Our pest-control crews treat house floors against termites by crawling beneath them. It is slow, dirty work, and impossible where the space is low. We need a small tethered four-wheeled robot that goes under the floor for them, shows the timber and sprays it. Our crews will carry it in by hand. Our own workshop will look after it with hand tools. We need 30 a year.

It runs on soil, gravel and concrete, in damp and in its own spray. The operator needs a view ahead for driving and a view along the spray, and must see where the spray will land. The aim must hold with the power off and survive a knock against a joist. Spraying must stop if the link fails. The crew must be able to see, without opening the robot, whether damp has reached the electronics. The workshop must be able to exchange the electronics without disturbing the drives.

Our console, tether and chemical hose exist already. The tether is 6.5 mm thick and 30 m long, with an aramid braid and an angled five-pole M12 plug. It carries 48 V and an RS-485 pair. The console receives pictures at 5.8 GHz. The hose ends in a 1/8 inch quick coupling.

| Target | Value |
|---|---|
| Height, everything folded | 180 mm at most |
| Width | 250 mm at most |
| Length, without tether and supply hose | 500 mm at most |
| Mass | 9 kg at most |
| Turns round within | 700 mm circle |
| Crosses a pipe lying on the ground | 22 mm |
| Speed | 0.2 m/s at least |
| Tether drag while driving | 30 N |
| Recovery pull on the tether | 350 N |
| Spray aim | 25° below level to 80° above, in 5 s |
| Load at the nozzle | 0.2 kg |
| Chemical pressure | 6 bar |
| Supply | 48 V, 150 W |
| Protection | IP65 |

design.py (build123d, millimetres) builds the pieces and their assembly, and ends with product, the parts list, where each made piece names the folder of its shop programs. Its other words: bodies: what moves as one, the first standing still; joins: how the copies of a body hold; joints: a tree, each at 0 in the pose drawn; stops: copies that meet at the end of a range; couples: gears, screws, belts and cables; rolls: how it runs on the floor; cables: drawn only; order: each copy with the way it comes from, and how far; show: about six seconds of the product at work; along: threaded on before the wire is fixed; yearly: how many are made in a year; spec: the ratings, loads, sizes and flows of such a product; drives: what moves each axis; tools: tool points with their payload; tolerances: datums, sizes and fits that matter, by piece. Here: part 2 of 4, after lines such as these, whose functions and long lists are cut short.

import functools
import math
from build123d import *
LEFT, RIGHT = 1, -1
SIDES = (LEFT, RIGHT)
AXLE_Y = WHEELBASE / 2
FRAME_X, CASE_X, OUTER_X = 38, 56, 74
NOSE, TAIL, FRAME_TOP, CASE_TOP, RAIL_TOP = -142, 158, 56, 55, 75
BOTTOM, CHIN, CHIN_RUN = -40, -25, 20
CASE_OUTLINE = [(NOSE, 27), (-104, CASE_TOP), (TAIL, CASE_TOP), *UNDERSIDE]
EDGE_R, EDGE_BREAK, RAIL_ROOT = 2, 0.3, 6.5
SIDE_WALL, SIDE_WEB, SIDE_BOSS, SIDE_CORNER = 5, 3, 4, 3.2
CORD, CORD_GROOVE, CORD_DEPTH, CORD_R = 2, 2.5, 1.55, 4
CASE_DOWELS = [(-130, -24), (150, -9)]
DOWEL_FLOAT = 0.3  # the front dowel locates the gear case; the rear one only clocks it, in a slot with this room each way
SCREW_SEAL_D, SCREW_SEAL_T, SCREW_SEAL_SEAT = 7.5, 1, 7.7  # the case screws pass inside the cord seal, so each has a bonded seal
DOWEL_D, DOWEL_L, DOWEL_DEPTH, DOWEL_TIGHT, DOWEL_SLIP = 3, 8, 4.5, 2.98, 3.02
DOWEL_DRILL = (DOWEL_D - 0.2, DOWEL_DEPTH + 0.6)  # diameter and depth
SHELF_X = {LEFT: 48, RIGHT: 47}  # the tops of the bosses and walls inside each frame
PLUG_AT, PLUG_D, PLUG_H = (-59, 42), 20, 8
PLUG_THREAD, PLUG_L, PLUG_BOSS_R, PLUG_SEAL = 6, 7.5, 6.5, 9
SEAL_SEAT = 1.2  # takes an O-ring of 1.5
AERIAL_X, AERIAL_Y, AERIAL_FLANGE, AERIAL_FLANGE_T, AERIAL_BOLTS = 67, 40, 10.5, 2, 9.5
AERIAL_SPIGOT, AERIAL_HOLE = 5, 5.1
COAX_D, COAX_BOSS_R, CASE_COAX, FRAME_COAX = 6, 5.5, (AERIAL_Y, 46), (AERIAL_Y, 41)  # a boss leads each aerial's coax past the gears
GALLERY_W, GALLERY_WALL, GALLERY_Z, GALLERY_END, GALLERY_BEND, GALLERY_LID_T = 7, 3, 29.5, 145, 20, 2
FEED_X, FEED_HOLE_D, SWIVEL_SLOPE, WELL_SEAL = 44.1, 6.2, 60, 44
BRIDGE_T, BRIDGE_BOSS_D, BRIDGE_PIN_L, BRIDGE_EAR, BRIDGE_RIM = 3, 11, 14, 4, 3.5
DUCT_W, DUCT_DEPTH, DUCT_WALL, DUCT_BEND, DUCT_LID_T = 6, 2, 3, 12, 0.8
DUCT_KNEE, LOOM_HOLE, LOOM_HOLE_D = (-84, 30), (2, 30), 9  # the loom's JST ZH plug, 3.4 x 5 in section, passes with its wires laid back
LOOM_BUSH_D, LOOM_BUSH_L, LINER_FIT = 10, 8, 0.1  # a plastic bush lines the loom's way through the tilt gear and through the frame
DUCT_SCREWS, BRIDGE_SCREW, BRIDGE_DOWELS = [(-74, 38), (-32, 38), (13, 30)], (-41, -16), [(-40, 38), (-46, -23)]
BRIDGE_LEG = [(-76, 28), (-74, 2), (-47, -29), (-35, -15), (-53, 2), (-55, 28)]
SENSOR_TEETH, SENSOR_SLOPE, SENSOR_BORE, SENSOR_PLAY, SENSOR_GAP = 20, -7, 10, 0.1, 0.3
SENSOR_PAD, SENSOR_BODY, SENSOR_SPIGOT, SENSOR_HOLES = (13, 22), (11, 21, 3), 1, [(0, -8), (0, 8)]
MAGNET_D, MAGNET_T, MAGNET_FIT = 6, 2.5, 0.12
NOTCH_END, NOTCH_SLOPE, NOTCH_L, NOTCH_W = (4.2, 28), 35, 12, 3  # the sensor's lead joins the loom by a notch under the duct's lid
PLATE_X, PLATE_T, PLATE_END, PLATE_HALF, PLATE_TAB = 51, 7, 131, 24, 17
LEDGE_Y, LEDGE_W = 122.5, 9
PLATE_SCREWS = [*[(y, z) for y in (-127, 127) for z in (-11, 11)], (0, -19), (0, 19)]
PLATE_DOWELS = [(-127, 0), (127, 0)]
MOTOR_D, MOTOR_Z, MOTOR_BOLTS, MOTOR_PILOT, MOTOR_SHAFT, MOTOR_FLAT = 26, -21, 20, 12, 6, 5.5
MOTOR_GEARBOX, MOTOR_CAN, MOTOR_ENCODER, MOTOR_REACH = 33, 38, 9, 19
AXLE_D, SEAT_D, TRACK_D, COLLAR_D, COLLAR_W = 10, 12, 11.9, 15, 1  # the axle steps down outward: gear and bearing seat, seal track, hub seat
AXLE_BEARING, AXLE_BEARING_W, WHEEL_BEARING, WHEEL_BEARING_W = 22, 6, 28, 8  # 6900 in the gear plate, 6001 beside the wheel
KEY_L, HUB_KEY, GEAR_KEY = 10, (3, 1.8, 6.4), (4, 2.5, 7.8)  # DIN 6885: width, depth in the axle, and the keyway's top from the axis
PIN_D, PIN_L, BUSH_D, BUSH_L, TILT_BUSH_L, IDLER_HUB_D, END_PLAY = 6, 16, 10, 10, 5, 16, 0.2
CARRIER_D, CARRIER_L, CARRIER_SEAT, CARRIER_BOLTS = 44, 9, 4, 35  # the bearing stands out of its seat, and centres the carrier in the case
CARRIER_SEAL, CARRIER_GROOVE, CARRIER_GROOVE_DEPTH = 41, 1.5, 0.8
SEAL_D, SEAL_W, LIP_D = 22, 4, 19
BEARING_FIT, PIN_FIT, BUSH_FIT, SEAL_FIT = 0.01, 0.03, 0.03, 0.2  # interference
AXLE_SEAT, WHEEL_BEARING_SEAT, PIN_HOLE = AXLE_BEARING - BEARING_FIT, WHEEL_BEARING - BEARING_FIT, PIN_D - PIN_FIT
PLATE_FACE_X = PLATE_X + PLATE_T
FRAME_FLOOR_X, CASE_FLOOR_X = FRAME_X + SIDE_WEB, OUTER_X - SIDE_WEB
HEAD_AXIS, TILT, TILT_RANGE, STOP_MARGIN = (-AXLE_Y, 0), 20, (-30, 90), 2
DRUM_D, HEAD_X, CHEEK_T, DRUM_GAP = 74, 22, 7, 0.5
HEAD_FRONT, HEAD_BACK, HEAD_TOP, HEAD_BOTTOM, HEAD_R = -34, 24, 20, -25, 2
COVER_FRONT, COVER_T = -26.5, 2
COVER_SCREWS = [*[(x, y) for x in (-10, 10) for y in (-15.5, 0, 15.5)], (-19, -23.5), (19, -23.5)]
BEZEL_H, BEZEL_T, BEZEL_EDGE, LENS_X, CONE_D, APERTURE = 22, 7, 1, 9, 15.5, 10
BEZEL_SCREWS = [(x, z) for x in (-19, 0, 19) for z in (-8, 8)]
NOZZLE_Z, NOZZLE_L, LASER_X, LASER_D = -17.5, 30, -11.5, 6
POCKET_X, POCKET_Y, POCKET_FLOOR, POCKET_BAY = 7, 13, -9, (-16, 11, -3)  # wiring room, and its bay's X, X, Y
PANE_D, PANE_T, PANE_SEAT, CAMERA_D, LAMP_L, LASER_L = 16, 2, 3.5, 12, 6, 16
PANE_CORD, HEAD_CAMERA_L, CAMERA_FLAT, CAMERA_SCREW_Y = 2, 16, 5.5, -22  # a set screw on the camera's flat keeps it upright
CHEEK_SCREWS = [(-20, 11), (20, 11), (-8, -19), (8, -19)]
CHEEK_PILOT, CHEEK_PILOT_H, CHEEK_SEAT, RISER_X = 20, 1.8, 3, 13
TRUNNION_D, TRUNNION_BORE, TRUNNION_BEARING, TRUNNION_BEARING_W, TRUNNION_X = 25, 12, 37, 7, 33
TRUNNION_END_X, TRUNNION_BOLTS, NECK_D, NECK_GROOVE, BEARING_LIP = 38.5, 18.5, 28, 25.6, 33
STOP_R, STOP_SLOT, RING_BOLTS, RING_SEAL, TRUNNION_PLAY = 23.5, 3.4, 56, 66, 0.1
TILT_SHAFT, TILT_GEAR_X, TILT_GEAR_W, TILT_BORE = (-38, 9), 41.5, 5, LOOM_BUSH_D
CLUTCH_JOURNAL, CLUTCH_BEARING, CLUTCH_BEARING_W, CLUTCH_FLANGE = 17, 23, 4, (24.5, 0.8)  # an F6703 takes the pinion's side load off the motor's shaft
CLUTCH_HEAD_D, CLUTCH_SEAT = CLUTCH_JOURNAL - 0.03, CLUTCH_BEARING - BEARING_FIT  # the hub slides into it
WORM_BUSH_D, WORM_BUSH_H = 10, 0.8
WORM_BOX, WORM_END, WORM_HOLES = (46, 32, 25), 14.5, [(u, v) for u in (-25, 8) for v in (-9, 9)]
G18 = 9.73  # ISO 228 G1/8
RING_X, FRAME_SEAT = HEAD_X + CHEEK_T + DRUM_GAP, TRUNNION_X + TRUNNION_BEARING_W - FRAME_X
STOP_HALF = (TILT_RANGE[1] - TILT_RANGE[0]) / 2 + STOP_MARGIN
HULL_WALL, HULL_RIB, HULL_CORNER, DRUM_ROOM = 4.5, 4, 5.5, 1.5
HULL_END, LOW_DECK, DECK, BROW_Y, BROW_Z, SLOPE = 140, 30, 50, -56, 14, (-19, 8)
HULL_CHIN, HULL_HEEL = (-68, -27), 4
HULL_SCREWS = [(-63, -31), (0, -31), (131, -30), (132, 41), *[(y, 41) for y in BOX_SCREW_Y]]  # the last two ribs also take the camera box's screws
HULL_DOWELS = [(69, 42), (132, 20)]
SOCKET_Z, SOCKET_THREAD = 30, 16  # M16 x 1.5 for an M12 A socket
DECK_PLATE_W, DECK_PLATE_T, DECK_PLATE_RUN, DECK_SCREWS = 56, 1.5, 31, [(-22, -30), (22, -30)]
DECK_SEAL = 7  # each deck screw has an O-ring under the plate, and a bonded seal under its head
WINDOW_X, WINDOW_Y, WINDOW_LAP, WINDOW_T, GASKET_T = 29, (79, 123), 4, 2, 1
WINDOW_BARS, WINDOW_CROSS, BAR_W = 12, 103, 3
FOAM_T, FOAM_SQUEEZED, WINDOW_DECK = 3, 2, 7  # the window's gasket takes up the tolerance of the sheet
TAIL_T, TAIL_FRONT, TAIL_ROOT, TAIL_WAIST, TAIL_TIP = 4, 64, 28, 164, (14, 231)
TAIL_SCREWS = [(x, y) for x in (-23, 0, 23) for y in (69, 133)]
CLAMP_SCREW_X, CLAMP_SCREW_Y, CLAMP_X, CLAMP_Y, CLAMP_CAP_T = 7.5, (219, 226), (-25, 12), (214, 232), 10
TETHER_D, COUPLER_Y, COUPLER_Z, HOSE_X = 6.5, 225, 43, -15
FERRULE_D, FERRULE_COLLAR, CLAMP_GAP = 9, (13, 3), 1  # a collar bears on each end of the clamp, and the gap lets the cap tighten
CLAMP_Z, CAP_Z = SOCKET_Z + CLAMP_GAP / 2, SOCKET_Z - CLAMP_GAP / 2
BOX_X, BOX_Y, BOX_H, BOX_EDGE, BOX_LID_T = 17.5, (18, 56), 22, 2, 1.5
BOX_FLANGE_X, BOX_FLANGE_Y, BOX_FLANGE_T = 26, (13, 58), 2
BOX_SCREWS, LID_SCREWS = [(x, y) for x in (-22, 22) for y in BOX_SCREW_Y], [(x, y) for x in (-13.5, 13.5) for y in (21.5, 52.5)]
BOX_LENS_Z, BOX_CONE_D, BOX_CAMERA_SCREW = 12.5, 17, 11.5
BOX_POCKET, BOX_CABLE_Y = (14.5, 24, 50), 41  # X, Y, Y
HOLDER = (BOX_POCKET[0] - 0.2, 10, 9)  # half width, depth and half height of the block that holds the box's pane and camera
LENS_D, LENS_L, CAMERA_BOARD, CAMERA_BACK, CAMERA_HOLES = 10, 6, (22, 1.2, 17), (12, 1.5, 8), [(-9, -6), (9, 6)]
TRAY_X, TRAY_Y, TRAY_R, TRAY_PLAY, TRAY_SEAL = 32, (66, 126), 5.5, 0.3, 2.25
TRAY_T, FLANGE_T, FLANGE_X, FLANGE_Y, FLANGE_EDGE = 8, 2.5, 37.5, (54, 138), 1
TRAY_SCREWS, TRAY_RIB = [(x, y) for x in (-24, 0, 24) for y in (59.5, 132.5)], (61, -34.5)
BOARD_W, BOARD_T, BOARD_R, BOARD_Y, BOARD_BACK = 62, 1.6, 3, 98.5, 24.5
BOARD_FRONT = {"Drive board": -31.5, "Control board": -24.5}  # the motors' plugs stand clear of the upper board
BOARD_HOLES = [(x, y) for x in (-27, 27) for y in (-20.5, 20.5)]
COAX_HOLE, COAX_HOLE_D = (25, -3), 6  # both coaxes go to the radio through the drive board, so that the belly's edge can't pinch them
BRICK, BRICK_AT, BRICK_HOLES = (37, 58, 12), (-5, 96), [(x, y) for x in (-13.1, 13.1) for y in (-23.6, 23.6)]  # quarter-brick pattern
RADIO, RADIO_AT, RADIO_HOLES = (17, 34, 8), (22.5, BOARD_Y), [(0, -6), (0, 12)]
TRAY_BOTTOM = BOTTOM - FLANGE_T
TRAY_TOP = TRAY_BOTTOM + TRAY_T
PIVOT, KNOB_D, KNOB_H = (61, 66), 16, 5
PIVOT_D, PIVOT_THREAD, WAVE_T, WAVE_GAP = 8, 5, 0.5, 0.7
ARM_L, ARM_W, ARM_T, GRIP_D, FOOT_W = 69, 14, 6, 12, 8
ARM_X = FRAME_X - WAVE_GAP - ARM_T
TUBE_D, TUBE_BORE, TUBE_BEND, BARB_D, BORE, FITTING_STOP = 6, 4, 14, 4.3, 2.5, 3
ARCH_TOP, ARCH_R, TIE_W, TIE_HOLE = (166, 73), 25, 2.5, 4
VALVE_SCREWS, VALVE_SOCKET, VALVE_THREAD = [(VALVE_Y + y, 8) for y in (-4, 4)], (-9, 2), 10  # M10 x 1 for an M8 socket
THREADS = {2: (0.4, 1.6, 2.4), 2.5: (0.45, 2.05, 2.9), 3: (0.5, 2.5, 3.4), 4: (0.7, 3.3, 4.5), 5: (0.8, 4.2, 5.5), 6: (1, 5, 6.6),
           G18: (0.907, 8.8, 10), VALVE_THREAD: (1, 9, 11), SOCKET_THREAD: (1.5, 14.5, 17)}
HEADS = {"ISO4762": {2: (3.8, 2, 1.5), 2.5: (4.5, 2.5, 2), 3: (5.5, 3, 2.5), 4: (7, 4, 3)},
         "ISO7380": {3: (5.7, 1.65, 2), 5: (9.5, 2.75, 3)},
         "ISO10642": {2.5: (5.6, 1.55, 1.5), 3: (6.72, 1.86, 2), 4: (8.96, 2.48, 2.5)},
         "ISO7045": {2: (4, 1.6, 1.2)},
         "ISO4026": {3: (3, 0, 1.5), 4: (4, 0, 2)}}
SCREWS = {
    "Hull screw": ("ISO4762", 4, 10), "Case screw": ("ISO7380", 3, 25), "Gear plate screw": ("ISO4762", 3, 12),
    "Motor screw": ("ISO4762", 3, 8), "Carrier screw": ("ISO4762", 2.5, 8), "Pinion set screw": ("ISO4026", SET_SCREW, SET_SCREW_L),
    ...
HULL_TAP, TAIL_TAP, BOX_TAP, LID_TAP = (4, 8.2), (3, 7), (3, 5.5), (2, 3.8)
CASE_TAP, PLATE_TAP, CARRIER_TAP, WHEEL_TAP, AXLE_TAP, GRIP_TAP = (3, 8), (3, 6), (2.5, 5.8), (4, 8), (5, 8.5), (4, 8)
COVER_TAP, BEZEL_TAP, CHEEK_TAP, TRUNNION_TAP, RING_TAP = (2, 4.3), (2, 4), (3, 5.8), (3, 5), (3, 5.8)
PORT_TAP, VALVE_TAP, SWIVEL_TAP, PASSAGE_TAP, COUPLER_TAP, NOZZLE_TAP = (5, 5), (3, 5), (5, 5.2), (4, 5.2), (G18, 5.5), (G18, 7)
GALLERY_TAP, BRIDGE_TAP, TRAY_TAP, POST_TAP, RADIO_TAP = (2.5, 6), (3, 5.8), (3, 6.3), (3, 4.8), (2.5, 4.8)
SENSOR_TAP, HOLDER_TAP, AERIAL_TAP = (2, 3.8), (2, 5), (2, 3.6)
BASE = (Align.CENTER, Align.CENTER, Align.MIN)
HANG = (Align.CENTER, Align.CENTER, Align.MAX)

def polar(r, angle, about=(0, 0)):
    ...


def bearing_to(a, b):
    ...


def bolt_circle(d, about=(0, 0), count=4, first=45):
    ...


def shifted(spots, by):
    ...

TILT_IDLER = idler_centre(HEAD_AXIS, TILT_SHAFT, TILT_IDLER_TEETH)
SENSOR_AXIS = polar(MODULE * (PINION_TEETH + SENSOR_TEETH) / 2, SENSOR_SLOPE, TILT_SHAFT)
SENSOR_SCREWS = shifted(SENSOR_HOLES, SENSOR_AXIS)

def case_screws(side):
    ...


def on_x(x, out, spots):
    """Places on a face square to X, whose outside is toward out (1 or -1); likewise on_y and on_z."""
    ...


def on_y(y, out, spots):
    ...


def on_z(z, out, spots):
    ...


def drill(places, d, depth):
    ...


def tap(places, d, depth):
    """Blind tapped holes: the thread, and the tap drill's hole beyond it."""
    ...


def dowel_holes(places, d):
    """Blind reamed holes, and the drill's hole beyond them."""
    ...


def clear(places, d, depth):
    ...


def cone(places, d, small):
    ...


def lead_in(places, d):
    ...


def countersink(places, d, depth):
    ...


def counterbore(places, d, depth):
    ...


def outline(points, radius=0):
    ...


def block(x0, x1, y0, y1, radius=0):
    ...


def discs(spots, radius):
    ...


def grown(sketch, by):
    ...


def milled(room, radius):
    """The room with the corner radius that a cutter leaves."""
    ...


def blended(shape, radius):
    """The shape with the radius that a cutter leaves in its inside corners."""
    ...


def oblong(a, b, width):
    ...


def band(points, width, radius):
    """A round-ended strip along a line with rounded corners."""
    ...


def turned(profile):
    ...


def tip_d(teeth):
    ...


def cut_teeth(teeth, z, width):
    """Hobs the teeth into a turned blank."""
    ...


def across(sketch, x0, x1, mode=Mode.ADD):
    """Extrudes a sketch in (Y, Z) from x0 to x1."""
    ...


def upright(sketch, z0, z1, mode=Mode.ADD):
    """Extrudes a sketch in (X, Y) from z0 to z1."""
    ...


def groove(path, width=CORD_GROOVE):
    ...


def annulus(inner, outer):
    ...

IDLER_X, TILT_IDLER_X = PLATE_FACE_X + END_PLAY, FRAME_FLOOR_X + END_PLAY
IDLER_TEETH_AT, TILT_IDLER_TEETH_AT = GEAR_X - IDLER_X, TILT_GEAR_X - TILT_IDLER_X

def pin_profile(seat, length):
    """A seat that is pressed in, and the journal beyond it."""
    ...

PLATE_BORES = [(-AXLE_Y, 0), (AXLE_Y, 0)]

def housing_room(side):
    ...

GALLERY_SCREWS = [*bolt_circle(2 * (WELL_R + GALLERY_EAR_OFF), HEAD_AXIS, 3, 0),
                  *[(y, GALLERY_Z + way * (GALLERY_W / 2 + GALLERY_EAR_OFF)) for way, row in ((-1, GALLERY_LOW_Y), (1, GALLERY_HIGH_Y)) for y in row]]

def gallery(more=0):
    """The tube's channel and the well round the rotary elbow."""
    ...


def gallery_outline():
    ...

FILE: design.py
def make_gallery_lid():
    with BuildPart() as lid:
        upright(gallery_outline(), 0, GALLERY_LID_T)
        countersink(on_z(GALLERY_LID_T, 1, GALLERY_SCREWS), 2.5, GALLERY_LID_T)
    return lid.part


def make_gallery_gasket():
    with BuildPart() as gasket:
        upright(gallery_outline() - gallery(), 0, GASKET_T)
        clear(on_z(GASKET_T, 1, GALLERY_SCREWS), 2.5, GASKET_T)
    return gasket.part


BRIDGE_X = SHELF_X[RIGHT]
BRIDGE_FACE_X, BRIDGE_BOSS_X = BRIDGE_X + BRIDGE_T, TILT_GEAR_X + BRIDGE_PIN_L
BRIDGE_H = BRIDGE_BOSS_X - BRIDGE_X
CLUTCH_BEARING_X = BRIDGE_FACE_X + CLUTCH_FLANGE[1] - CLUTCH_BEARING_W


def duct(more=0):
    return band([HEAD_AXIS, DUCT_KNEE, LOOM_HOLE], DUCT_W + 2 * more, DUCT_BEND)


@functools.cache
def duct_outline():
    ends = discs([HEAD_AXIS, LOOM_HOLE], LOOM_BUSH_D / 2 + DUCT_WALL)
    return duct(DUCT_WALL) + [*ends, *discs(DUCT_SCREWS, BRIDGE_EAR)]


def sensor_pad():
    (y, z), (width, length) = SENSOR_AXIS, SENSOR_PAD
    return block(y - width / 2, y + width / 2, z - length / 2, z + length / 2, SIDE_CORNER)


def bridge_pads():
    return sensor_pad() + discs([TILT_IDLER], BRIDGE_BOSS_D / 2)


def lead_notch():
    return oblong(NOTCH_END, polar(-NOTCH_L, NOTCH_SLOPE, NOTCH_END), NOTCH_W)


@functools.cache
def bridge_outline():
    web = block(TILT_IDLER[0], SENSOR_AXIS[0] + SENSOR_PAD[0] / 2, TILT_SHAFT[1] - CLUTCH_BEARING / 2 - BRIDGE_RIM, LOOM_HOLE[1], SIDE_CORNER)
    return blended(duct_outline() + [outline(BRIDGE_LEG, BRIDGE_EAR), web, oblong(BRIDGE_DOWELS[0], DUCT_SCREWS[1], 2 * BRIDGE_EAR)], SIDE_CORNER)


def make_tilt_bridge():
    face = lambda *spots: on_x(-BRIDGE_FACE_X, -1, spots)
    with BuildPart() as bridge:
        across(bridge_outline(), -BRIDGE_X, -BRIDGE_FACE_X)
        across(bridge_pads(), -BRIDGE_FACE_X, -BRIDGE_BOSS_X)
        drill(on_x(-BRIDGE_BOSS_X, -1, [TILT_IDLER]), PIN_HOLE, BRIDGE_H)
        drill(on_x(-BRIDGE_BOSS_X, -1, [SENSOR_AXIS]), SENSOR_BORE, BRIDGE_H)
        lead_in(on_x(-BRIDGE_X, 1, [SENSOR_AXIS]), SENSOR_BORE)
        tap(on_x(-BRIDGE_BOSS_X, -1, SENSOR_SCREWS), *SENSOR_TAP)
        drill(face(TILT_SHAFT), CLUTCH_SEAT, BRIDGE_T)
        lead_in(face(TILT_SHAFT), CLUTCH_SEAT)
        for channel in (duct(), lead_notch()):
            across(channel, -BRIDGE_FACE_X, DUCT_DEPTH - BRIDGE_FACE_X, Mode.SUBTRACT)
        drill(face(HEAD_AXIS), TILT_BORE, BRIDGE_T)
        drill(face(LOOM_HOLE), LOOM_HOLE_D, BRIDGE_T)
        drill(face(*BRIDGE_DOWELS), DOWEL_SLIP, BRIDGE_T)
        clear(face(*DUCT_SCREWS), 3, BRIDGE_T)
        countersink(face(BRIDGE_SCREW), 3, BRIDGE_T)
    return bridge.part


def make_tilt_idler_pin():
    with BuildPart() as pin:
        revolve(turned(pin_profile(BRIDGE_H, BRIDGE_PIN_L)), Axis.Z)
    return pin.part


SENSOR_GEAR_L, SENSOR_SHOULDER = BRIDGE_BOSS_X - SENSOR_SPIGOT - SENSOR_GAP - TILT_IDLER_X, BRIDGE_X - END_PLAY - TILT_IDLER_X
SENSOR_JOURNAL, MAGNET_AT, THRUST_D = SENSOR_BORE - SENSOR_PLAY, SENSOR_GEAR_L - MAGNET_T, 8
MAGNET_NECK = SENSOR_JOURNAL - 0.4  # the journal is relieved where the magnet swells it
SENSOR_GEAR_PROFILE = [(0, 0), (THRUST_D, 0), (THRUST_D, TILT_IDLER_TEETH_AT), (tip_d(SENSOR_TEETH), TILT_IDLER_TEETH_AT, 0.3),
                       (tip_d(SENSOR_TEETH), TILT_IDLER_TEETH_AT + TILT_GEAR_W, 0.3), (SENSOR_PAD[0], TILT_IDLER_TEETH_AT + TILT_GEAR_W), (SENSOR_PAD[0], SENSOR_SHOULDER),
                       (SENSOR_JOURNAL, SENSOR_SHOULDER), (SENSOR_JOURNAL, MAGNET_AT), (MAGNET_NECK, MAGNET_AT), (MAGNET_NECK, SENSOR_GEAR_L, 0.3),
                       (MAGNET_D - MAGNET_FIT, SENSOR_GEAR_L, 0.2), (MAGNET_D - MAGNET_FIT, MAGNET_AT), (0, MAGNET_AT)]


def make_sensor_gear():
    with BuildPart() as gear:
        revolve(turned(SENSOR_GEAR_PROFILE), Axis.Z)
        cut_teeth(SENSOR_TEETH, TILT_IDLER_TEETH_AT, TILT_GEAR_W)
    return gear.part


def make_duct_lid():
    with BuildPart() as lid:
        upright(duct_outline(), 0, DUCT_LID_T)
        clear(on_z(DUCT_LID_T, 1, DUCT_SCREWS), 3, DUCT_LID_T)
    return lid.part


@functools.cache
def case_rooms(side):
    """The rebate for the gear plate, and the rooms beneath it between the ledges and posts that carry the plate."""
    ledges = [block(NOSE, -LEDGE_Y, -PLATE_TAB, PLATE_TAB), block(LEDGE_Y, LEDGE_Y + LEDGE_W, -PLATE_TAB, PLATE_TAB, SIDE_BOSS)]
    posts = [*discs([spot for spot in PLATE_SCREWS if spot[0] == 0], SIDE_BOSS), ledges[1]]
    room = housing_room(side) - discs([CASE_COAX], COAX_BOSS_R)
    return [(milled(room, SIDE_CORNER), PLATE_FACE_X), (milled(room - ledges[0], SIDE_CORNER) - posts, CASE_FLOOR_X)]


CARRIER_SCREWS = [spot for y in (-AXLE_Y, AXLE_Y) for spot in bolt_circle(CARRIER_BOLTS, (y, 0))]
AERIAL_DEPTH, COAX_DEPTH = SIDE_WALL + 3, AERIAL_X + COAX_D / 2 - CASE_X


def aerial_screws(side):
    return bolt_circle(AERIAL_BOLTS, (side * AERIAL_X, AERIAL_Y), first=0)


def case_dowel_slot():
    """It points at the front dowel."""
    front, rear = CASE_DOWELS
    return oblong(*[polar(way * DOWEL_FLOAT, bearing_to(front, rear), rear) for way in (-1, 1)], DOWEL_SLIP)


def make_case(side):
    inner, outer, ledge, floor = side * CASE_X, side * OUTER_X, side * PLATE_FACE_X, side * CASE_FLOOR_X
    with BuildPart() as case:
        across(outline(CASE_OUTLINE, EDGE_R), inner, outer)
        for room, x in case_rooms(side):
            across(room, inner, side * x, Mode.SUBTRACT)
        drill(on_x(floor, -side, PLATE_BORES), WHEEL_BEARING, SIDE_WEB)
        lead_in(on_x(outer, side, PLATE_BORES), WHEEL_BEARING)
        clear(on_x(floor, -side, CARRIER_SCREWS), 2.5, SIDE_WEB)
        tap(on_x(ledge, -side, PLATE_SCREWS), *PLATE_TAP)
        dowel_holes(on_x(ledge, -side, PLATE_DOWELS), DOWEL_SLIP)
        dowel_holes(on_x(inner, -side, CASE_DOWELS[:1]), DOWEL_SLIP)
        drill(on_x(inner, -side, CASE_DOWELS[1:]), *DOWEL_DRILL)
        across(case_dowel_slot(), inner, inner + side * DOWEL_DEPTH, Mode.SUBTRACT)
        clear(on_x(outer, side, case_screws(side)), 3, OUTER_X - CASE_X)
        drill(on_x(outer, side, case_screws(side)), SCREW_SEAL_SEAT, SCREW_SEAL_T)
        for path in discs(PLATE_BORES, CARRIER_SEAL / 2):
            across(groove(path, CARRIER_GROOVE), outer, outer - side * CARRIER_GROOVE_DEPTH, Mode.SUBTRACT)
        drill(on_z(CASE_TOP, 1, [(side * AERIAL_X, AERIAL_Y)]), AERIAL_HOLE, AERIAL_DEPTH)
        tap(on_z(CASE_TOP, 1, aerial_screws(side)), *AERIAL_TAP)
        drill(on_x(inner, -side, [CASE_COAX]), COAX_D, COAX_DEPTH)
    return case.part


def make_left_gear_case():
    return make_case(LEFT)


def make_right_gear_case():
    return make_case(RIGHT)


PLUG_RELIEF = 1.5
PLUG_PROFILE = [(0, -PLUG_L), (PLUG_THREAD, -PLUG_L, 0.7), (PLUG_THREAD, -PLUG_RELIEF), (PLUG_THREAD - PLUG_RELIEF, -PLUG_RELIEF), (PLUG_THREAD - PLUG_RELIEF, 0),
                (PLUG_D, 0, 0.3), (PLUG_D, PLUG_H, 1.2), (0, PLUG_H)]
SPANNER_HOLES, SPANNER_D, SPANNER_DEPTH = [(-5, 0), (5, 0)], 2.5, 2.5


def make_grease_plug():
    with BuildPart() as plug:
        revolve(turned(PLUG_PROFILE), Axis.Z)
        drill(on_z(PLUG_H, 1, SPANNER_HOLES), SPANNER_D, SPANNER_DEPTH)
    return plug.part


# ---------------------------------------------------------------- hull and deck

@functools.cache
def hull_outline():
    brow = (HEAD_AXIS[0] + math.sqrt((DRUM_D / 2 + DRUM_ROOM) ** 2 - BROW_Z**2), BROW_Z)
    points = [(BROW_Y, LOW_DECK), (SLOPE[0], LOW_DECK), (SLOPE[1], DECK), (HULL_END, DECK), (HULL_END, BOTTOM + HULL_HEEL), (HULL_END - HULL_HEEL, BOTTOM),
              (HULL_CHIN[0], BOTTOM), (HULL_CHIN[0] - 6, HULL_CHIN[1] - 5), (HULL_CHIN[0] - 6, 0), brow]
    with BuildSketch() as shape:
        add(outline(points))
        fillet(shape.vertices().sort_by_distance((SLOPE[0], LOW_DECK))[0], HULL_CORNER)
        add(discs([HEAD_AXIS], DRUM_D / 2 + DRUM_ROOM), mode=Mode.SUBTRACT)
    return shape.sketch


@functools.cache
def hull_path():
    """The centre line of the cord seal between hull and frame."""
    path = milled(grown(hull_outline(), -HULL_WALL / 2), CORD_R)
    return blended(path, CORD_R)


@functools.cache
def hull_room():
    ribs = []
    for y, z in [*HULL_SCREWS, *HULL_DOWELS]:
        ribs.append(block(y - HULL_RIB, y + HULL_RIB, *((z - HULL_RIB, DECK + HULL_RIB) if z > 0 else (BOTTOM - HULL_RIB, z + HULL_RIB)), HULL_RIB - 0.1))
    ribs.append(block(HULL_SCREWS[3][0] - HULL_RIB, HULL_END, HULL_DOWELS[1][1] - HULL_RIB, DECK, HULL_RIB - 0.1))
    ribs.append(block(HULL_SCREWS[2][0], HULL_END, BOTTOM, HULL_SCREWS[2][1] + HULL_RIB))
    ribs.append(block(HULL_CHIN[0] - 10, HULL_SCREWS[0][0], BOTTOM, HULL_SCREWS[0][1] + HULL_RIB))
    ribs += [block(HULL_DOWELS[0][0], HULL_END, DECK - WINDOW_DECK, DECK), *discs([TRAY_RIB], HULL_WALL)]
    return milled(grown(hull_outline(), -HULL_WALL) - ribs, HULL_CORNER)


def window_opening(lap=0.0):
    return block(-WINDOW_X - lap, WINDOW_X + lap, WINDOW_Y[0] - lap, WINDOW_Y[1] + lap, SIDE_CORNER + lap)


def tray_opening(more=0.0):
    return block(-TRAY_X - more, TRAY_X + more, TRAY_Y[0] - more, TRAY_Y[1] + more, TRAY_R + more)


WINDOW_SEAT, BOX_SEAL, BOX_CABLE_D, RIB_DEPTH = WINDOW_T + FOAM_SQUEEZED, 16, 12, 14
CABLE_BUSH_BORE, CABLE_BUSH_L, DECK_CABLE_D = 10, 6, BOX_CABLE_D + 0.5  # the camera's plug passes the bush

def make_hull():
    with BuildPart() as hull:
        across(hull_outline() - hull_room(), -FRAME_X, FRAME_X)
        for side in SIDES:
            tap(on_x(side * FRAME_X, side, HULL_SCREWS), *HULL_TAP)
            dowel_holes(on_x(side * FRAME_X, side, HULL_DOWELS), DOWEL_SLIP)
        upright(window_opening(), DECK, DECK - RIB_DEPTH, Mode.SUBTRACT)
        upright(window_opening(WINDOW_LAP), DECK, DECK - WINDOW_SEAT, Mode.SUBTRACT)
        tap(on_z(DECK, 1, TAIL_SCREWS), *TAIL_TAP)
        tap(on_z(DECK, 1, BOX_SCREWS), *BOX_TAP)
        drill(on_z(DECK, 1, [(0, BOX_CABLE_Y)]), DECK_CABLE_D, RIB_DEPTH)
        drill(on_z(DECK, 1, [(0, BOX_CABLE_Y)]), BOX_SEAL, SEAL_SEAT)
        drill(on_z(LOW_DECK, 1, DECK_SCREWS), 3, HULL_WALL + 1)
        for path in discs(DECK_SCREWS, DECK_SEAL / 2):
            upright(groove(path, CARRIER_GROOVE), LOW_DECK, LOW_DECK - CARRIER_GROOVE_DEPTH, Mode.SUBTRACT)
        upright(tray_opening(), BOTTOM, BOTTOM + RIB_DEPTH, Mode.SUBTRACT)
        upright(groove(tray_opening(TRAY_SEAL)), BOTTOM, BOTTOM + CORD_DEPTH, Mode.SUBTRACT)
        tap(on_z(BOTTOM, -1, TRAY_SCREWS), *TRAY_TAP)
        drill(on_y(HULL_END, 1, [VALVE_SOCKET]), VALVE_THREAD, HULL_WALL + 1)
        drill(on_y(HULL_END, 1, [(0, SOCKET_Z)]), SOCKET_THREAD, RIB_DEPTH)
    return hull.part


BOARD_POSTS, BRICK_SCREWS, RADIO_SCREWS = shifted(BOARD_HOLES, (0, BOARD_Y)), shifted(BRICK_HOLES, BRICK_AT), shifted(RADIO_HOLES, RADIO_AT)


def tray_flange():
    return block(-FLANGE_X, FLANGE_X, *FLANGE_Y, TRAY_R)


def make_tray():
    with BuildPart() as tray:
        upright(tray_flange(), TRAY_BOTTOM, BOTTOM)
        chamfer(tray.faces().sort_by(Axis.Z)[0].edges(), FLANGE_EDGE)
        upright(tray_opening(-TRAY_PLAY), BOTTOM, TRAY_TOP)
        countersink(on_z(TRAY_BOTTOM, -1, TRAY_SCREWS), 3, FLANGE_T)
        tap(on_z(TRAY_TOP, 1, [*BOARD_POSTS, *BRICK_SCREWS]), *POST_TAP)
        tap(on_z(TRAY_TOP, 1, RADIO_SCREWS), *RADIO_TAP)
    return tray.part


SLOPE_ANGLE = bearing_to((SLOPE[0], LOW_DECK), (SLOPE[1], DECK))
DECK_PLATE_FRONT, DECK_PLATE_BEND = BROW_Y + 0.5, HULL_CORNER - DECK_PLATE_T


def make_deck_plate():
    knee = (SLOPE[0], LOW_DECK)
    rise = DECK_PLATE_T * math.tan(math.radians(SLOPE_ANGLE / 2))
    end = polar(DECK_PLATE_RUN, SLOPE_ANGLE, knee)
    with BuildPart() as plate:
        with BuildSketch(Plane.YZ):
            with BuildLine():
                under = FilletPolyline((DECK_PLATE_FRONT, LOW_DECK), knee, end, radius=DECK_PLATE_BEND + DECK_PLATE_T)
                over = FilletPolyline((DECK_PLATE_FRONT, LOW_DECK + DECK_PLATE_T), (knee[0] - rise, LOW_DECK + DECK_PLATE_T),
                                      polar(DECK_PLATE_T, SLOPE_ANGLE + 90, end), radius=DECK_PLATE_BEND)
                Line(under @ 0, over @ 0)
                Line(under @ 1, over @ 1)
            make_face()
        extrude(amount=DECK_PLATE_W / 2, both=True)
        clear(on_z(LOW_DECK + DECK_PLATE_T, 1, DECK_SCREWS), 3, DECK_PLATE_T)
    return plate.part


def make_window():
    with BuildPart() as pane:
        upright(window_opening(WINDOW_LAP - 0.4), 0, WINDOW_T)
    return pane.part


def make_window_gasket():
    with BuildPart() as gasket:
        upright(window_opening(WINDOW_LAP - 0.4) - window_opening(0.2), 0, FOAM_T)
    return gasket.part


CLAMP_SCREWS, CAP_SCREWS = ([(x, y) for x in (-CLAMP_SCREW_X, CLAMP_SCREW_X)] for y in CLAMP_SCREW_Y)
TIE_HOLES = [(0, ARCH_TOP[0] + y) for y in (-TIE_HOLE, TIE_HOLE)]


def make_tail_plate():
    edge = FRAME_X - 0.5
    half = [(edge, TAIL_FRONT), (edge, HULL_END), (TAIL_ROOT, HULL_END), (TAIL_ROOT, TAIL_WAIST), TAIL_TIP]
    columns = [(-WINDOW_X, -WINDOW_BARS - BAR_W / 2), (BAR_W / 2 - WINDOW_BARS, WINDOW_BARS - BAR_W / 2), (WINDOW_BARS + BAR_W / 2, WINDOW_X)]
    rows = [(WINDOW_Y[0], WINDOW_CROSS - BAR_W / 2), (WINDOW_CROSS + BAR_W / 2, WINDOW_Y[1])]
    with BuildPart() as plate:
        upright(outline([*half, *[(-x, y) for x, y in half[::-1]]], 3), 0, TAIL_T)
        for column in columns:
            for row in rows:
                upright(block(*column, *row, 1), 0, TAIL_T, Mode.SUBTRACT)
        clear(on_z(TAIL_T, 1, [*TAIL_SCREWS, *CLAMP_SCREWS, *CAP_SCREWS]), 3, TAIL_T)
        drill(on_z(TAIL_T, 1, TIE_HOLES), TIE_HOLE, TAIL_T)
    return plate.part


PASSAGE_D = THREADS[PASSAGE_TAP[0]][1]


def ferrule_seat():
    drill(on_y(CLAMP_Y[1], 1, [(0, SOCKET_Z)]), FERRULE_D, CLAMP_Y[1] - CLAMP_Y[0])


def make_tether_clamp():
    with BuildPart() as clamp:
        upright(block(*CLAMP_X, *CLAMP_Y, EDGE_R), CLAMP_Z, DECK)
        ferrule_seat()
        tap(on_z(DECK, 1, CLAMP_SCREWS), *TAIL_TAP)
        clear(on_z(DECK, 1, CAP_SCREWS), 3, DECK - CLAMP_Z)
        tap(on_x(CLAMP_X[0], -1, [(COUPLER_Y, COUPLER_Z)]), *COUPLER_TAP)
        drill(on_x(CLAMP_X[0], -1, [(COUPLER_Y, COUPLER_Z)]), PASSAGE_D, HOSE_X - CLAMP_X[0] + 1.5)
        tap(on_y(CLAMP_Y[1], 1, [(HOSE_X, COUPLER_Z)]), *PORT_TAP)
    return clamp.part


CAP_X = CLAMP_X[1]


def make_clamp_cap():
    with BuildPart() as cap:
        upright(block(-CAP_X, CAP_X, *CLAMP_Y, EDGE_R), CAP_Z - CLAMP_CAP_T, CAP_Z)
        ferrule_seat()
        drill(on_z(CAP_Z, 1, CAP_SCREWS), 3, CLAMP_CAP_T)
    return cap.part


def box_outline():
    with BuildSketch() as sketch:
        add(block(-BOX_X, BOX_X, *BOX_Y))
        chamfer(sketch.vertices(), BOX_EDGE)
    return sketch.sketch


def box_pocket():
    return block(-BOX_POCKET[0], BOX_POCKET[0], *BOX_POCKET[1:], SIDE_CORNER)


BOX_FRONT_SCREWS = [(x, BOX_LENS_Z) for x in (-BOX_CAMERA_SCREW, BOX_CAMERA_SCREW)]
BOX_WALL = BOX_POCKET[1] - BOX_Y[0]


def make_camera_box():
    with BuildPart() as box:
        upright(block(-BOX_FLANGE_X, BOX_FLANGE_X, *BOX_FLANGE_Y, 3), 0, BOX_FLANGE_T)
        upright(box_outline(), 0, BOX_H)
        upright(box_pocket(), BOX_H, BOX_FLANGE_T, Mode.SUBTRACT)
        clear(on_z(BOX_FLANGE_T, 1, BOX_SCREWS), 3, BOX_FLANGE_T)
        drill(on_z(BOX_FLANGE_T, 1, [(0, BOX_CABLE_Y)]), BOX_CABLE_D, BOX_FLANGE_T)
        tap(on_z(BOX_H, 1, LID_SCREWS), *LID_TAP)
        drill(on_y(BOX_Y[0], -1, [(0, BOX_LENS_Z)]), APERTURE, BOX_WALL)
        cone(on_y(BOX_Y[0], -1, [(0, BOX_LENS_Z)]), BOX_CONE_D, APERTURE)
        counterbore(on_y(BOX_Y[0], -1, BOX_FRONT_SCREWS), 2, BOX_WALL + 1)
    return box.part


HOLDER_SCREWS, LENS_BORE = [(x, 0) for x, _ in BOX_FRONT_SCREWS], LENS_D + 0.1


def holder_outline():
    return block(-HOLDER[0], HOLDER[0], 0, HOLDER[1], SIDE_CORNER)


def make_camera_holder():
    """The box's two front screws draw it to the wall, and so squeeze the pane's O-ring; the board camera is screwed to its back."""
    _, depth, high = HOLDER
    with BuildPart() as holder:
        upright(holder_outline(), -high, high)
        drill(on_y(0, -1, [(0, 0)]), PANE_D, PANE_SEAT)
        drill(on_y(0, -1, [(0, 0)]), LENS_BORE, depth)
        tap(on_y(0, -1, HOLDER_SCREWS), *HOLDER_TAP)
        tap(on_y(depth, 1, CAMERA_HOLES), *HOLDER_TAP)
    return holder.part


def make_camera_lid():
    with BuildPart() as lid:
        upright(box_outline(), 0, BOX_LID_T)
        clear(on_z(BOX_LID_T, 1, LID_SCREWS), 2, BOX_LID_T)
    return lid.part


def make_camera_gasket():
    with BuildPart() as gasket:
        upright(box_outline() - box_pocket(), 0, GASKET_T)
        clear(on_z(GASKET_T, 1, LID_SCREWS), 2, GASKET_T)
    return gasket.part


def make_pane():
    with BuildPart() as pane:
        Cylinder(PANE_D / 2 - 0.2, PANE_T, align=BASE)
    return pane.part


def board_blank(name):
    with BuildPart() as board:
        upright(block(-BOARD_W / 2, BOARD_W / 2, BOARD_FRONT[name], BOARD_BACK, BOARD_R), 0, BOARD_T)
        drill(on_z(BOARD_T, 1, BOARD_HOLES), 3.2, BOARD_T)
        if name == "Drive board":
            drill(on_z(BOARD_T, 1, [COAX_HOLE]), COAX_HOLE_D, BOARD_T)
    return board.part


def make_drive_board():
    return board_blank("Drive board")


def make_control_board():
    return board_blank("Control board")


# ---------------------------------------------------------------- head

def head_pocket():
    return milled(block(-POCKET_X, POCKET_X, -POCKET_Y, POCKET_Y) + block(*POCKET_BAY[:2], -POCKET_Y, POCKET_BAY[2]), SIDE_CORNER)


def head_outline():
    return block(HEAD_FRONT, HEAD_BACK, HEAD_BOTTOM, HEAD_TOP, HEAD_R)


LENSES, CAMERA_AT, LAMP_AT = [(-LENS_X, 0), (LENS_X, 0)], (-LENS_X, 0), (LENS_X, 0)
LASER_WELL_INSET = 1  # the well of the laser's lead stands in from the laser, clear of the cheek screw's hole
LAMP_LEAD, LASER_LEAD, LASER_SCREW, CAMERA_SCREW = (7, 0), (LASER_X + LASER_WELL_INSET, -9.5), (LASER_X, HEAD_FRONT + 6), (-LENS_X, CAMERA_SCREW_Y)
CAMERA_WAY, LAMP_WAY, LASER_WAY, LASER_WELL = 8, 6, 5, 6  # each passes its unit's connector
SPARE_PORT = (-LASER_X, NOZZLE_Z)
HEAD_WALL, LOOM_WAY_L, NOZZLE_WAY = -POCKET_Y - HEAD_FRONT, HEAD_X - POCKET_X + 1, (5, 2 - HEAD_FRONT)


def make_head():
    front = lambda *spots: on_y(HEAD_FRONT, -1, spots)
    with BuildPart() as head:
        across(head_outline(), -HEAD_X, HEAD_X)
        upright(head_pocket(), HEAD_TOP, POCKET_FLOOR, Mode.SUBTRACT)
        tap(on_z(HEAD_TOP, 1, COVER_SCREWS), *COVER_TAP)
        for side in SIDES:
            drill(on_x(side * HEAD_X, side, [(0, 0)]), CHEEK_PILOT, CHEEK_SEAT)
            lead_in(on_x(side * HEAD_X, side, [(0, 0)]), CHEEK_PILOT)
            tap(on_x(side * HEAD_X, side, CHEEK_SCREWS), *CHEEK_TAP)
        drill(on_x(-HEAD_X, -1, [(0, 0)]), TRUNNION_BORE, LOOM_WAY_L)
        # camera, lamp and laser
        drill(front(*LENSES), PANE_D, PANE_SEAT)
        drill(front(CAMERA_AT), CAMERA_D + 0.1, PANE_SEAT + HEAD_CAMERA_L)
        drill(front(CAMERA_AT), CAMERA_WAY, HEAD_WALL + SIDE_CORNER)
        drill(on_z(HEAD_TOP, 1, [CAMERA_SCREW]), 3, HEAD_TOP - CAMERA_FLAT + 1)
        drill(front(LAMP_AT), CAMERA_D + 0.1, PANE_SEAT + LAMP_L)
        drill(front(LAMP_LEAD), LAMP_WAY, HEAD_WALL + SIDE_CORNER)
        tap(front(*BEZEL_SCREWS), *BEZEL_TAP)
        drill(front((LASER_X, NOZZLE_Z)), LASER_D + 0.1, LASER_L - 3)
        drill(front((LASER_X, NOZZLE_Z)), LASER_WAY, LASER_LEAD[1] - HEAD_FRONT)
        drill(on_z(POCKET_FLOOR, 1, [LASER_LEAD]), LASER_WELL, POCKET_FLOOR - NOZZLE_Z + LASER_WAY / 2 + 0.5)
        tap(front(SPARE_PORT), *PORT_TAP)
        drill(on_z(HEAD_BOTTOM, -1, [LASER_SCREW]), 3, NOZZLE_Z - HEAD_BOTTOM)
        # the chemical's way: rotary elbow, riser, cross hole, nozzle
        tap(on_x(HEAD_X - CHEEK_SEAT, 1, [(0, 0)]), *SWIVEL_TAP)
        drill(on_z(HEAD_BOTTOM, -1, [(RISER_X, 0)]), PASSAGE_D, 1 - HEAD_BOTTOM)
        drill(on_z(HEAD_BOTTOM, -1, [(RISER_X, 0)]), *PASSAGE_TAP)
        drill(on_x(HEAD_X, 1, [(0, NOZZLE_Z)]), PASSAGE_D, HEAD_X)
        drill(on_x(HEAD_X, 1, [(0, NOZZLE_Z)]), *PASSAGE_TAP)
        tap(front((0, NOZZLE_Z)), *NOZZLE_TAP)
        drill(front((0, NOZZLE_Z)), *NOZZLE_WAY)
    return head.part


def cover_outline():
    return block(-HEAD_X + 0.2, HEAD_X - 0.2, COVER_FRONT, HEAD_BACK - 1, 1)


def make_head_cover():
    with BuildPart() as cover:
        upright(cover_outline(), 0, COVER_T)
        clear(on_z(COVER_T, 1, COVER_SCREWS), 2, COVER_T)
    return cover.part


def make_head_gasket():
    with BuildPart() as gasket:
        upright(cover_outline() - head_pocket(), 0, GASKET_T)
        clear(on_z(GASKET_T, 1, COVER_SCREWS), 2, GASKET_T)
    return gasket.part


def bezel_outline():
    return block(-HEAD_X + 0.1, HEAD_X - 0.1, -BEZEL_H / 2, BEZEL_H / 2, BEZEL_EDGE)


def make_bezel():
    with BuildPart() as bezel:
        upright(bezel_outline(), 0, BEZEL_T)
        drill(on_z(BEZEL_T, 1, LENSES), APERTURE, BEZEL_T)
        cone(on_z(BEZEL_T, 1, LENSES), CONE_D, APERTURE)
        counterbore(on_z(BEZEL_T, 1, BEZEL_SCREWS), 2, BEZEL_T)
    return bezel.part


NECK_END, TRUNNION_END = TRUNNION_X - TRUNNION_PLAY - HEAD_X, TRUNNION_END_X - HEAD_X
NECK_SEAL_AT, NECK_SEAL_W = CHEEK_T + 1.2, 2.15
RIM_LINE, RIM_LINE_D = (3.2, 4.3), DRUM_D - 0.8
LINED_RIM = [(DRUM_D, RIM_LINE[0]), (RIM_LINE_D, RIM_LINE[0]), (RIM_LINE_D, RIM_LINE[1]), (DRUM_D, RIM_LINE[1])]
CHEEK_PROFILE = [(TRUNNION_BORE, -CHEEK_PILOT_H, 0.5), (CHEEK_PILOT - 0.04, -CHEEK_PILOT_H, 0.3), (CHEEK_PILOT - 0.04, 0), (DRUM_D, 0, 0.5), *LINED_RIM, (DRUM_D, CHEEK_T, 0.5),
                 (NECK_D - 0.1, CHEEK_T), (NECK_D - 0.1, NECK_SEAL_AT), (NECK_GROOVE, NECK_SEAL_AT), (NECK_GROOVE, NECK_SEAL_AT + NECK_SEAL_W),
                 (NECK_D - 0.1, NECK_SEAL_AT + NECK_SEAL_W), (NECK_D - 0.1, NECK_END), (TRUNNION_D, NECK_END), (TRUNNION_D, TRUNNION_END, 0.5),
                 (TRUNNION_BORE, TRUNNION_END, 0.5)]
RING_T, RING_SEAT, STOP_DEPTH = FRAME_X - RING_X, TRUNNION_X - TRUNNION_PLAY - RING_X, 4
RING_BORE = TRUNNION_BEARING - BEARING_FIT
RING_PROFILE = [(NECK_D, 0, 0.5), (DRUM_D, 0, 0.5), *LINED_RIM, (DRUM_D, RING_T, 0.5), (RING_BORE, RING_T, 0.4), (RING_BORE, RING_SEAT),
                (BEARING_LIP, RING_SEAT), (BEARING_LIP, RING_SEAT - 0.4), (NECK_D, RING_SEAT - 0.4)]


def make_drum_cheek():
    with BuildPart() as cheek:
        revolve(turned(CHEEK_PROFILE), Axis.Z)
        countersink(on_z(CHEEK_T, 1, CHEEK_SCREWS), 3, CHEEK_T)
        tap(on_z(TRUNNION_END, 1, bolt_circle(TRUNNION_BOLTS)), *TRUNNION_TAP)
        dowel_holes(on_z(CHEEK_T, 1, [(0, STOP_R)]), DOWEL_TIGHT)
    return cheek.part


def stop_slot():
    """The arc in which the cheek's pin runs; it ends where the pin stops."""
    half = STOP_HALF - math.degrees((STOP_SLOT - DOWEL_D) / 2 / STOP_R)
    with BuildSketch() as slot:
        SlotArc(Edge.make_three_point_arc(*[polar(STOP_R, 90 + way * half) for way in (-1, 0, 1)]), STOP_SLOT)
    return slot.sketch


def make_drum_ring():
    with BuildPart() as ring:
        revolve(turned(RING_PROFILE), Axis.Z)
        upright(stop_slot(), 0, STOP_DEPTH, Mode.SUBTRACT)
        tap(on_z(RING_T, 1, bolt_circle(RING_BOLTS)), *RING_TAP)
    return ring.part


# ---------------------------------------------------------------- handle

PIVOT_L, PIVOT_STUD, PIVOT_RELIEF = CASE_X + 0.3 - ARM_X - ARM_T, ARM_T - 0.1, (3.8, 0.9)
PIVOT_PROFILE = [(0, -PIVOT_STUD), (PIVOT_THREAD, -PIVOT_STUD, 0.5), (PIVOT_THREAD, -PIVOT_RELIEF[1]), (PIVOT_RELIEF[0], -PIVOT_RELIEF[1]), (PIVOT_RELIEF[0], 0),
                 (PIVOT_D - 0.05, 0), (PIVOT_D - 0.05, PIVOT_L), (KNOB_D, PIVOT_L, 0.3), (KNOB_D, PIVOT_L + KNOB_H, 1), (0, PIVOT_L + KNOB_H)]
GRIP_PROFILE = [(0, -ARM_X), (GRIP_D, -ARM_X, 0.3), (GRIP_D, ARM_X, 0.3), (0, ARM_X)]


@functools.cache
def arm_outline():
    drop = PIVOT[1] - DECK - TAIL_T
    with BuildSketch() as shape:
        SlotCenterPoint((ARM_L / 2, 0), (0, 0), ARM_W)
        add(block(ARM_L - FOOT_W - 5, ARM_L - 5, -drop, 0, 1.5))  # a foot that rests on the tail plate
    return blended(shape.sketch, SIDE_CORNER)


def make_handle_arm():
    with BuildPart() as arm:
        upright(arm_outline(), 0, ARM_T)
        drill(on_z(ARM_T, 1, [(0, 0)]), PIVOT_THREAD, ARM_T)
        for z, out in ((ARM_T, 1), (0, -1)):  # sunk from both sides, so that one arm serves left and right
            countersink(on_z(z, out, [(ARM_L, 0)]), 4, ARM_T)
    return arm.part


def make_handle_grip():
    with BuildPart() as grip:
        revolve(turned(GRIP_PROFILE), Axis.Z)
        for side in SIDES:
            tap(on_z(side * ARM_X, side, [(0, 0)]), *GRIP_TAP)
    return grip.part


def make_pivot_bolt():
    with BuildPart() as bolt:
        revolve(turned(PIVOT_PROFILE), Axis.Z)
        drill(on_z(PIVOT_L + KNOB_H, 1, SPANNER_HOLES), SPANNER_D, SPANNER_DEPTH)
    return bolt.part


# ---------------------------------------------------------------- bought parts

def revolved(profile):
    with BuildPart() as part:
        revolve(turned(profile), Axis.Z)
    return part.part


def sleeve(bore, d, length, edge=0.0):
    return revolved([(*corner, edge) if edge else corner for corner in ((bore, 0), (d, 0), (d, length), (bore, length))])


def hexagon(flats):
    return outline(bolt_circle(flats / math.cos(math.radians(30)), count=6, first=0))


@functools.cache
def make_screw(name):
    standard, d, length = SCREWS[name]
    head, high, key = HEADS[standard][d]
    top = {"ISO4762": [(d, 0), (head, 0), (head, high, 0.1 * d), (0, high)],
           "ISO7380": [(d, 0), (head, 0), (head, 0.15 * high), (0.85 * head, 0.6 * high), (0.5 * head, high), (0, high)],
           "ISO7045": [(d, 0), (head, 0), (head, 0.45 * high), (0.6 * head, high), (0, high)],
           "ISO10642": [(d, -high), (head, 0), (0, 0)],
           "ISO4026": [(d, 0), (0, 0)]}[standard]
    crown = top[-1][1]
    with BuildPart() as screw:
        revolve(turned([(0, -length), (d, -length, 0.1 * d), *top]), Axis.Z)
        upright(hexagon(key), crown, crown - 0.45 * d, Mode.SUBTRACT)
    return screw.part


def make_pin(d, length):
    return revolved([(0, 0), (d, 0, 0.1 * d), (d, length, 0.1 * d), (0, length)])


RACES = {AXLE_D: 13.8, SEAT_D: 17.1, CLUTCH_JOURNAL: 18.6, TRUNNION_D: 28.8}  # across each bearing's inner ring


def make_bearing_inner(bore, width):
    return sleeve(bore, RACES[bore], width, 0.25)


def make_bearing_outer(bore, d, width):
    race = RACES[bore] + 0.1
    return revolved([(race, 0.3), (d - 3, 0.3), (d - 3, 0), (d, 0, 0.25), (d, width, 0.25), (d - 3, width), (d - 3, width - 0.3), (race, width - 0.3)])


def make_clutch_bearing_outer():
    race, ring, width, (flange, thick) = RACES[CLUTCH_JOURNAL] + 0.1, CLUTCH_BEARING - 1.6, CLUTCH_BEARING_W, CLUTCH_FLANGE
    return revolved([(race, 0.3), (ring, 0.3), (ring, 0), (CLUTCH_BEARING, 0, 0.25), (CLUTCH_BEARING, width - thick), (flange, width - thick), (flange, width),
                     (ring, width), (ring, width - 0.3), (race, width - 0.3)])


def make_lip_seal():
    return revolved([(SEAL_D - 2.4, 0), (SEAL_D + SEAL_FIT, 0, 0.3), (SEAL_D + SEAL_FIT, SEAL_W, 0.3), (TRACK_D, SEAL_W), (TRACK_D, SEAL_W - 0.4), (TRACK_D + 2, SEAL_W - 1.2),
                     (TRACK_D, 1.2), (TRACK_D + 2, 0.3), (TRACK_D + 4.4, 1), (TRACK_D + 4.4, SEAL_W - 1.2), (SEAL_D - 2.4, SEAL_W - 1.2)])


def make_key(size):
    with BuildPart() as key:
        with BuildSketch():
            SlotOverall(KEY_L, size[0])
        extrude(amount=size[0])
    return key.part


def make_o_ring(bore, cord):
    with BuildPart() as ring:
        Torus((bore + cord) / 2, cord / 2)
    return ring.part


def make_cord(path):
    line = path.faces()[0].outer_wire()
    with BuildPart() as cord:
        with BuildSketch(Plane(line @ 0, z_dir=line % 0)):
            Circle(CORD / 2)
        sweep(path=line)
    return cord.part


def make_wheel_motor():
    can, end = -MOTOR_GEARBOX - MOTOR_CAN, -MOTOR_GEARBOX - MOTOR_CAN - MOTOR_ENCODER
    with BuildPart() as motor:
        revolve(turned([(0, end), (MOTOR_D - 6, end, 0.8), (MOTOR_D - 6, can), (MOTOR_D - 0.4, can, 0.8), (MOTOR_D - 0.4, -MOTOR_GEARBOX), (MOTOR_D, -MOTOR_GEARBOX),
                        (MOTOR_D, 0, 0.3), (MOTOR_PILOT, 0), (MOTOR_PILOT, 2, 0.3), (MOTOR_SHAFT + 0.06, 2), (MOTOR_SHAFT + 0.06, -8.1), (0, -8.1)]), Axis.Z)
        drill(on_z(0, 1, bolt_circle(MOTOR_BOLTS)), 3, 5.5)
    return motor.part


def make_motor_shaft(back, reach):
    with BuildPart() as shaft:
        revolve(turned([(0, -back), (MOTOR_SHAFT, -back), (MOTOR_SHAFT, reach, 0.3), (0, reach)]), Axis.Z)
        upright(block(MOTOR_FLAT - MOTOR_SHAFT / 2, MOTOR_SHAFT, -MOTOR_SHAFT, MOTOR_SHAFT), reach - 11, reach, Mode.SUBTRACT)
    return shaft.part


WORM_CAN, WORM_REACH = (24.4, 31), 14
WORM_TAIL = WORM_END - WORM_BOX[0] - WORM_CAN[1]


def make_tilt_motor():
    length, width, height = WORM_BOX
    with BuildPart() as motor:
        upright(block(WORM_END - length, WORM_END, -width / 2, width / 2, 3), 0, -height)
        Cylinder(WORM_BUSH_D / 2, WORM_BUSH_H, align=BASE)
        with Locations(*on_x(WORM_TAIL, -1, [(0, -height / 2)])):
            Cylinder(WORM_CAN[0] / 2, WORM_CAN[1], align=HANG)
            Cylinder(MOTOR_D / 2 - 3, MOTOR_ENCODER, align=BASE)  # encoder
        drill(on_z(1, 1, [(0, 0)]), MOTOR_SHAFT + 0.06, height - 1.9)
        drill(on_z(0, 1, WORM_HOLES), 3, 5)
    return motor.part


def make_head_camera():
    with BuildPart() as camera:
        revolve(turned([(0, -HEAD_CAMERA_L), (CAMERA_D, -HEAD_CAMERA_L, 0.5), (CAMERA_D, 0, 0.4), (8, 0), (5, -1.2), (0, -0.6)]), Axis.Z)
        upright(block(-CAMERA_D, CAMERA_D, CAMERA_FLAT, CAMERA_D), -4, -HEAD_CAMERA_L, Mode.SUBTRACT)
    return camera.part


def make_lamp():
    return revolved([(0, -LAMP_L), (CAMERA_D, -LAMP_L), (CAMERA_D, 0), (CAMERA_D - 1, 0), (4, -3.5), (0, -3.5)])


def make_lamp_led():
    return revolved([(0, -3.5), (3.5, -3.5), (3.5, -1.5, 1), (0, -1.5)])


def make_laser():
    return revolved([(0, -LASER_L), (LASER_D, -LASER_L), (LASER_D, 0, 0.4), (4, 0), (4, -0.3), (0, -0.3)])


def make_deck_camera():
    behind = (Align.CENTER, Align.MIN, Align.CENTER)
    with BuildPart() as camera:
        Box(*CAMERA_BOARD, align=behind)
        with Locations((0, CAMERA_BOARD[1], 0)):
            Box(*CAMERA_BACK, align=behind)
        with Locations(*on_y(0, -1, [(0, 0)])):
            Cylinder(LENS_D / 2, LENS_L, align=BASE)
        drill(on_y(-LENS_L, -1, [(0, 0)]), 6, 0.5)
        clear(on_y(0, -1, CAMERA_HOLES), 2, CAMERA_BOARD[1])
    return camera.part


def make_angle_sensor():
    width, length, high = SENSOR_BODY
    with BuildPart() as sensor:
        upright(block(-width / 2, width / 2, -length / 2, length / 2, 2), 0, high)
        Cylinder(SENSOR_BORE / 2 - 0.03, SENSOR_SPIGOT, align=HANG)
        clear(on_z(high, 1, SENSOR_HOLES), 2, high)
    return sensor.part


def make_nozzle():
    with BuildPart() as nozzle:
        tip = NOZZLE_L - 3
        revolve(turned([(4, -6), (G18, -6, 0.6), (G18, 0), (10.5, 0), (10.5, 15, 0.6), (8, 15), (8, tip - 7), (10, tip - 7, 0.5), (10, tip, 1), (6, tip), (6, NOZZLE_L, 0.5),
                        (1.6, NOZZLE_L), (1.6, tip - 1), (4, tip - 3)]), Axis.Z)
        upright(hexagon(11) - discs([(0, 0)], 4), 5, 13)
    return nozzle.part


SWIVEL_SEAT = HEAD_X - CHEEK_SEAT
SWIVEL_H, ELBOW_D, ELBOW_REACH, ELBOW_STOP = FEED_X - SWIVEL_SEAT, 8, 12, 5
SWIVEL_SEAL, SWIVEL_GROOVES, SWIVEL_FOOT, SWIVEL_HEAD = 4.5, (-4.3, 2.4), -6.5, (3.3, 4.3)  # diameter in the seals' grooves, then heights from the tube's axis

def make_swivel_stem():
    """The hollow bolt that turns with the head; a key in its outer end tightens it."""
    foot, neck, top = (SWIVEL_H + z for z in (SWIVEL_FOOT, *SWIVEL_HEAD))
    with BuildPart() as stem:
        revolve(turned([(0, -4), (5, -4, 0.4), (5, 0), (9, 0), (9, foot), (6, foot), (6, neck), (8, neck), (8, top, 0.3), (0, top)]), Axis.Z)
        for z in SWIVEL_GROOVES:
            upright(annulus(SWIVEL_SEAL, 7), SWIVEL_H + z - 0.7, SWIVEL_H + z + 0.7, Mode.SUBTRACT)
        drill(on_z(-4, -1, [(0, 0)]), BORE, 4 + SWIVEL_H + 1.4)
        drill(on_x(4, 1, [(0, SWIVEL_H)]), BORE - 0.1, 8)
        upright(hexagon(2.5), top, top - 2, Mode.SUBTRACT)
    return stem.part


def make_swivel_elbow():
    with BuildPart() as elbow:
        revolve(turned([(0, SWIVEL_FOOT), (10, SWIVEL_FOOT), (10, SWIVEL_HEAD[1], 0.6), (0, SWIVEL_HEAD[1])]), Axis.Z)
        with Locations(*on_x(0, 1, [(0, 0)])):
            Cylinder(ELBOW_D / 2, ELBOW_REACH, align=BASE)  # the cap nut that squeezes the tube on its barb
        across(annulus(BARB_D, TUBE_D), ELBOW_STOP, ELBOW_REACH, Mode.SUBTRACT)
        drill(on_x(ELBOW_REACH, 1, [(0, 0)]), BORE, ELBOW_REACH)
        drill(on_z(SWIVEL_FOOT, -1, [(0, 0)]), 6.04, SWIVEL_HEAD[1] - SWIVEL_FOOT)
        drill(on_z(SWIVEL_HEAD[1], 1, [(0, 0)]), 8.2, SWIVEL_HEAD[1] - SWIVEL_HEAD[0] + 0.05)
        drill(on_z(1.3, 1, [(0, 0)]), 8.6, 2.6)
    return elbow.part


def make_hose_fitting():
    with BuildPart() as fitting:
        revolve(turned([(BORE, -4), (5, -4, 0.4), (5, 0), (8.8, 0), (8.8, 12, 0.8), (TUBE_D, 12), (TUBE_D, FITTING_STOP), (BARB_D, FITTING_STOP),
                        (BARB_D, 11.5, 0.4), (BORE, 11.5)]), Axis.Z)
        upright(hexagon(9) - discs([(0, 0)], 4), 0, 3)
    return fitting.part
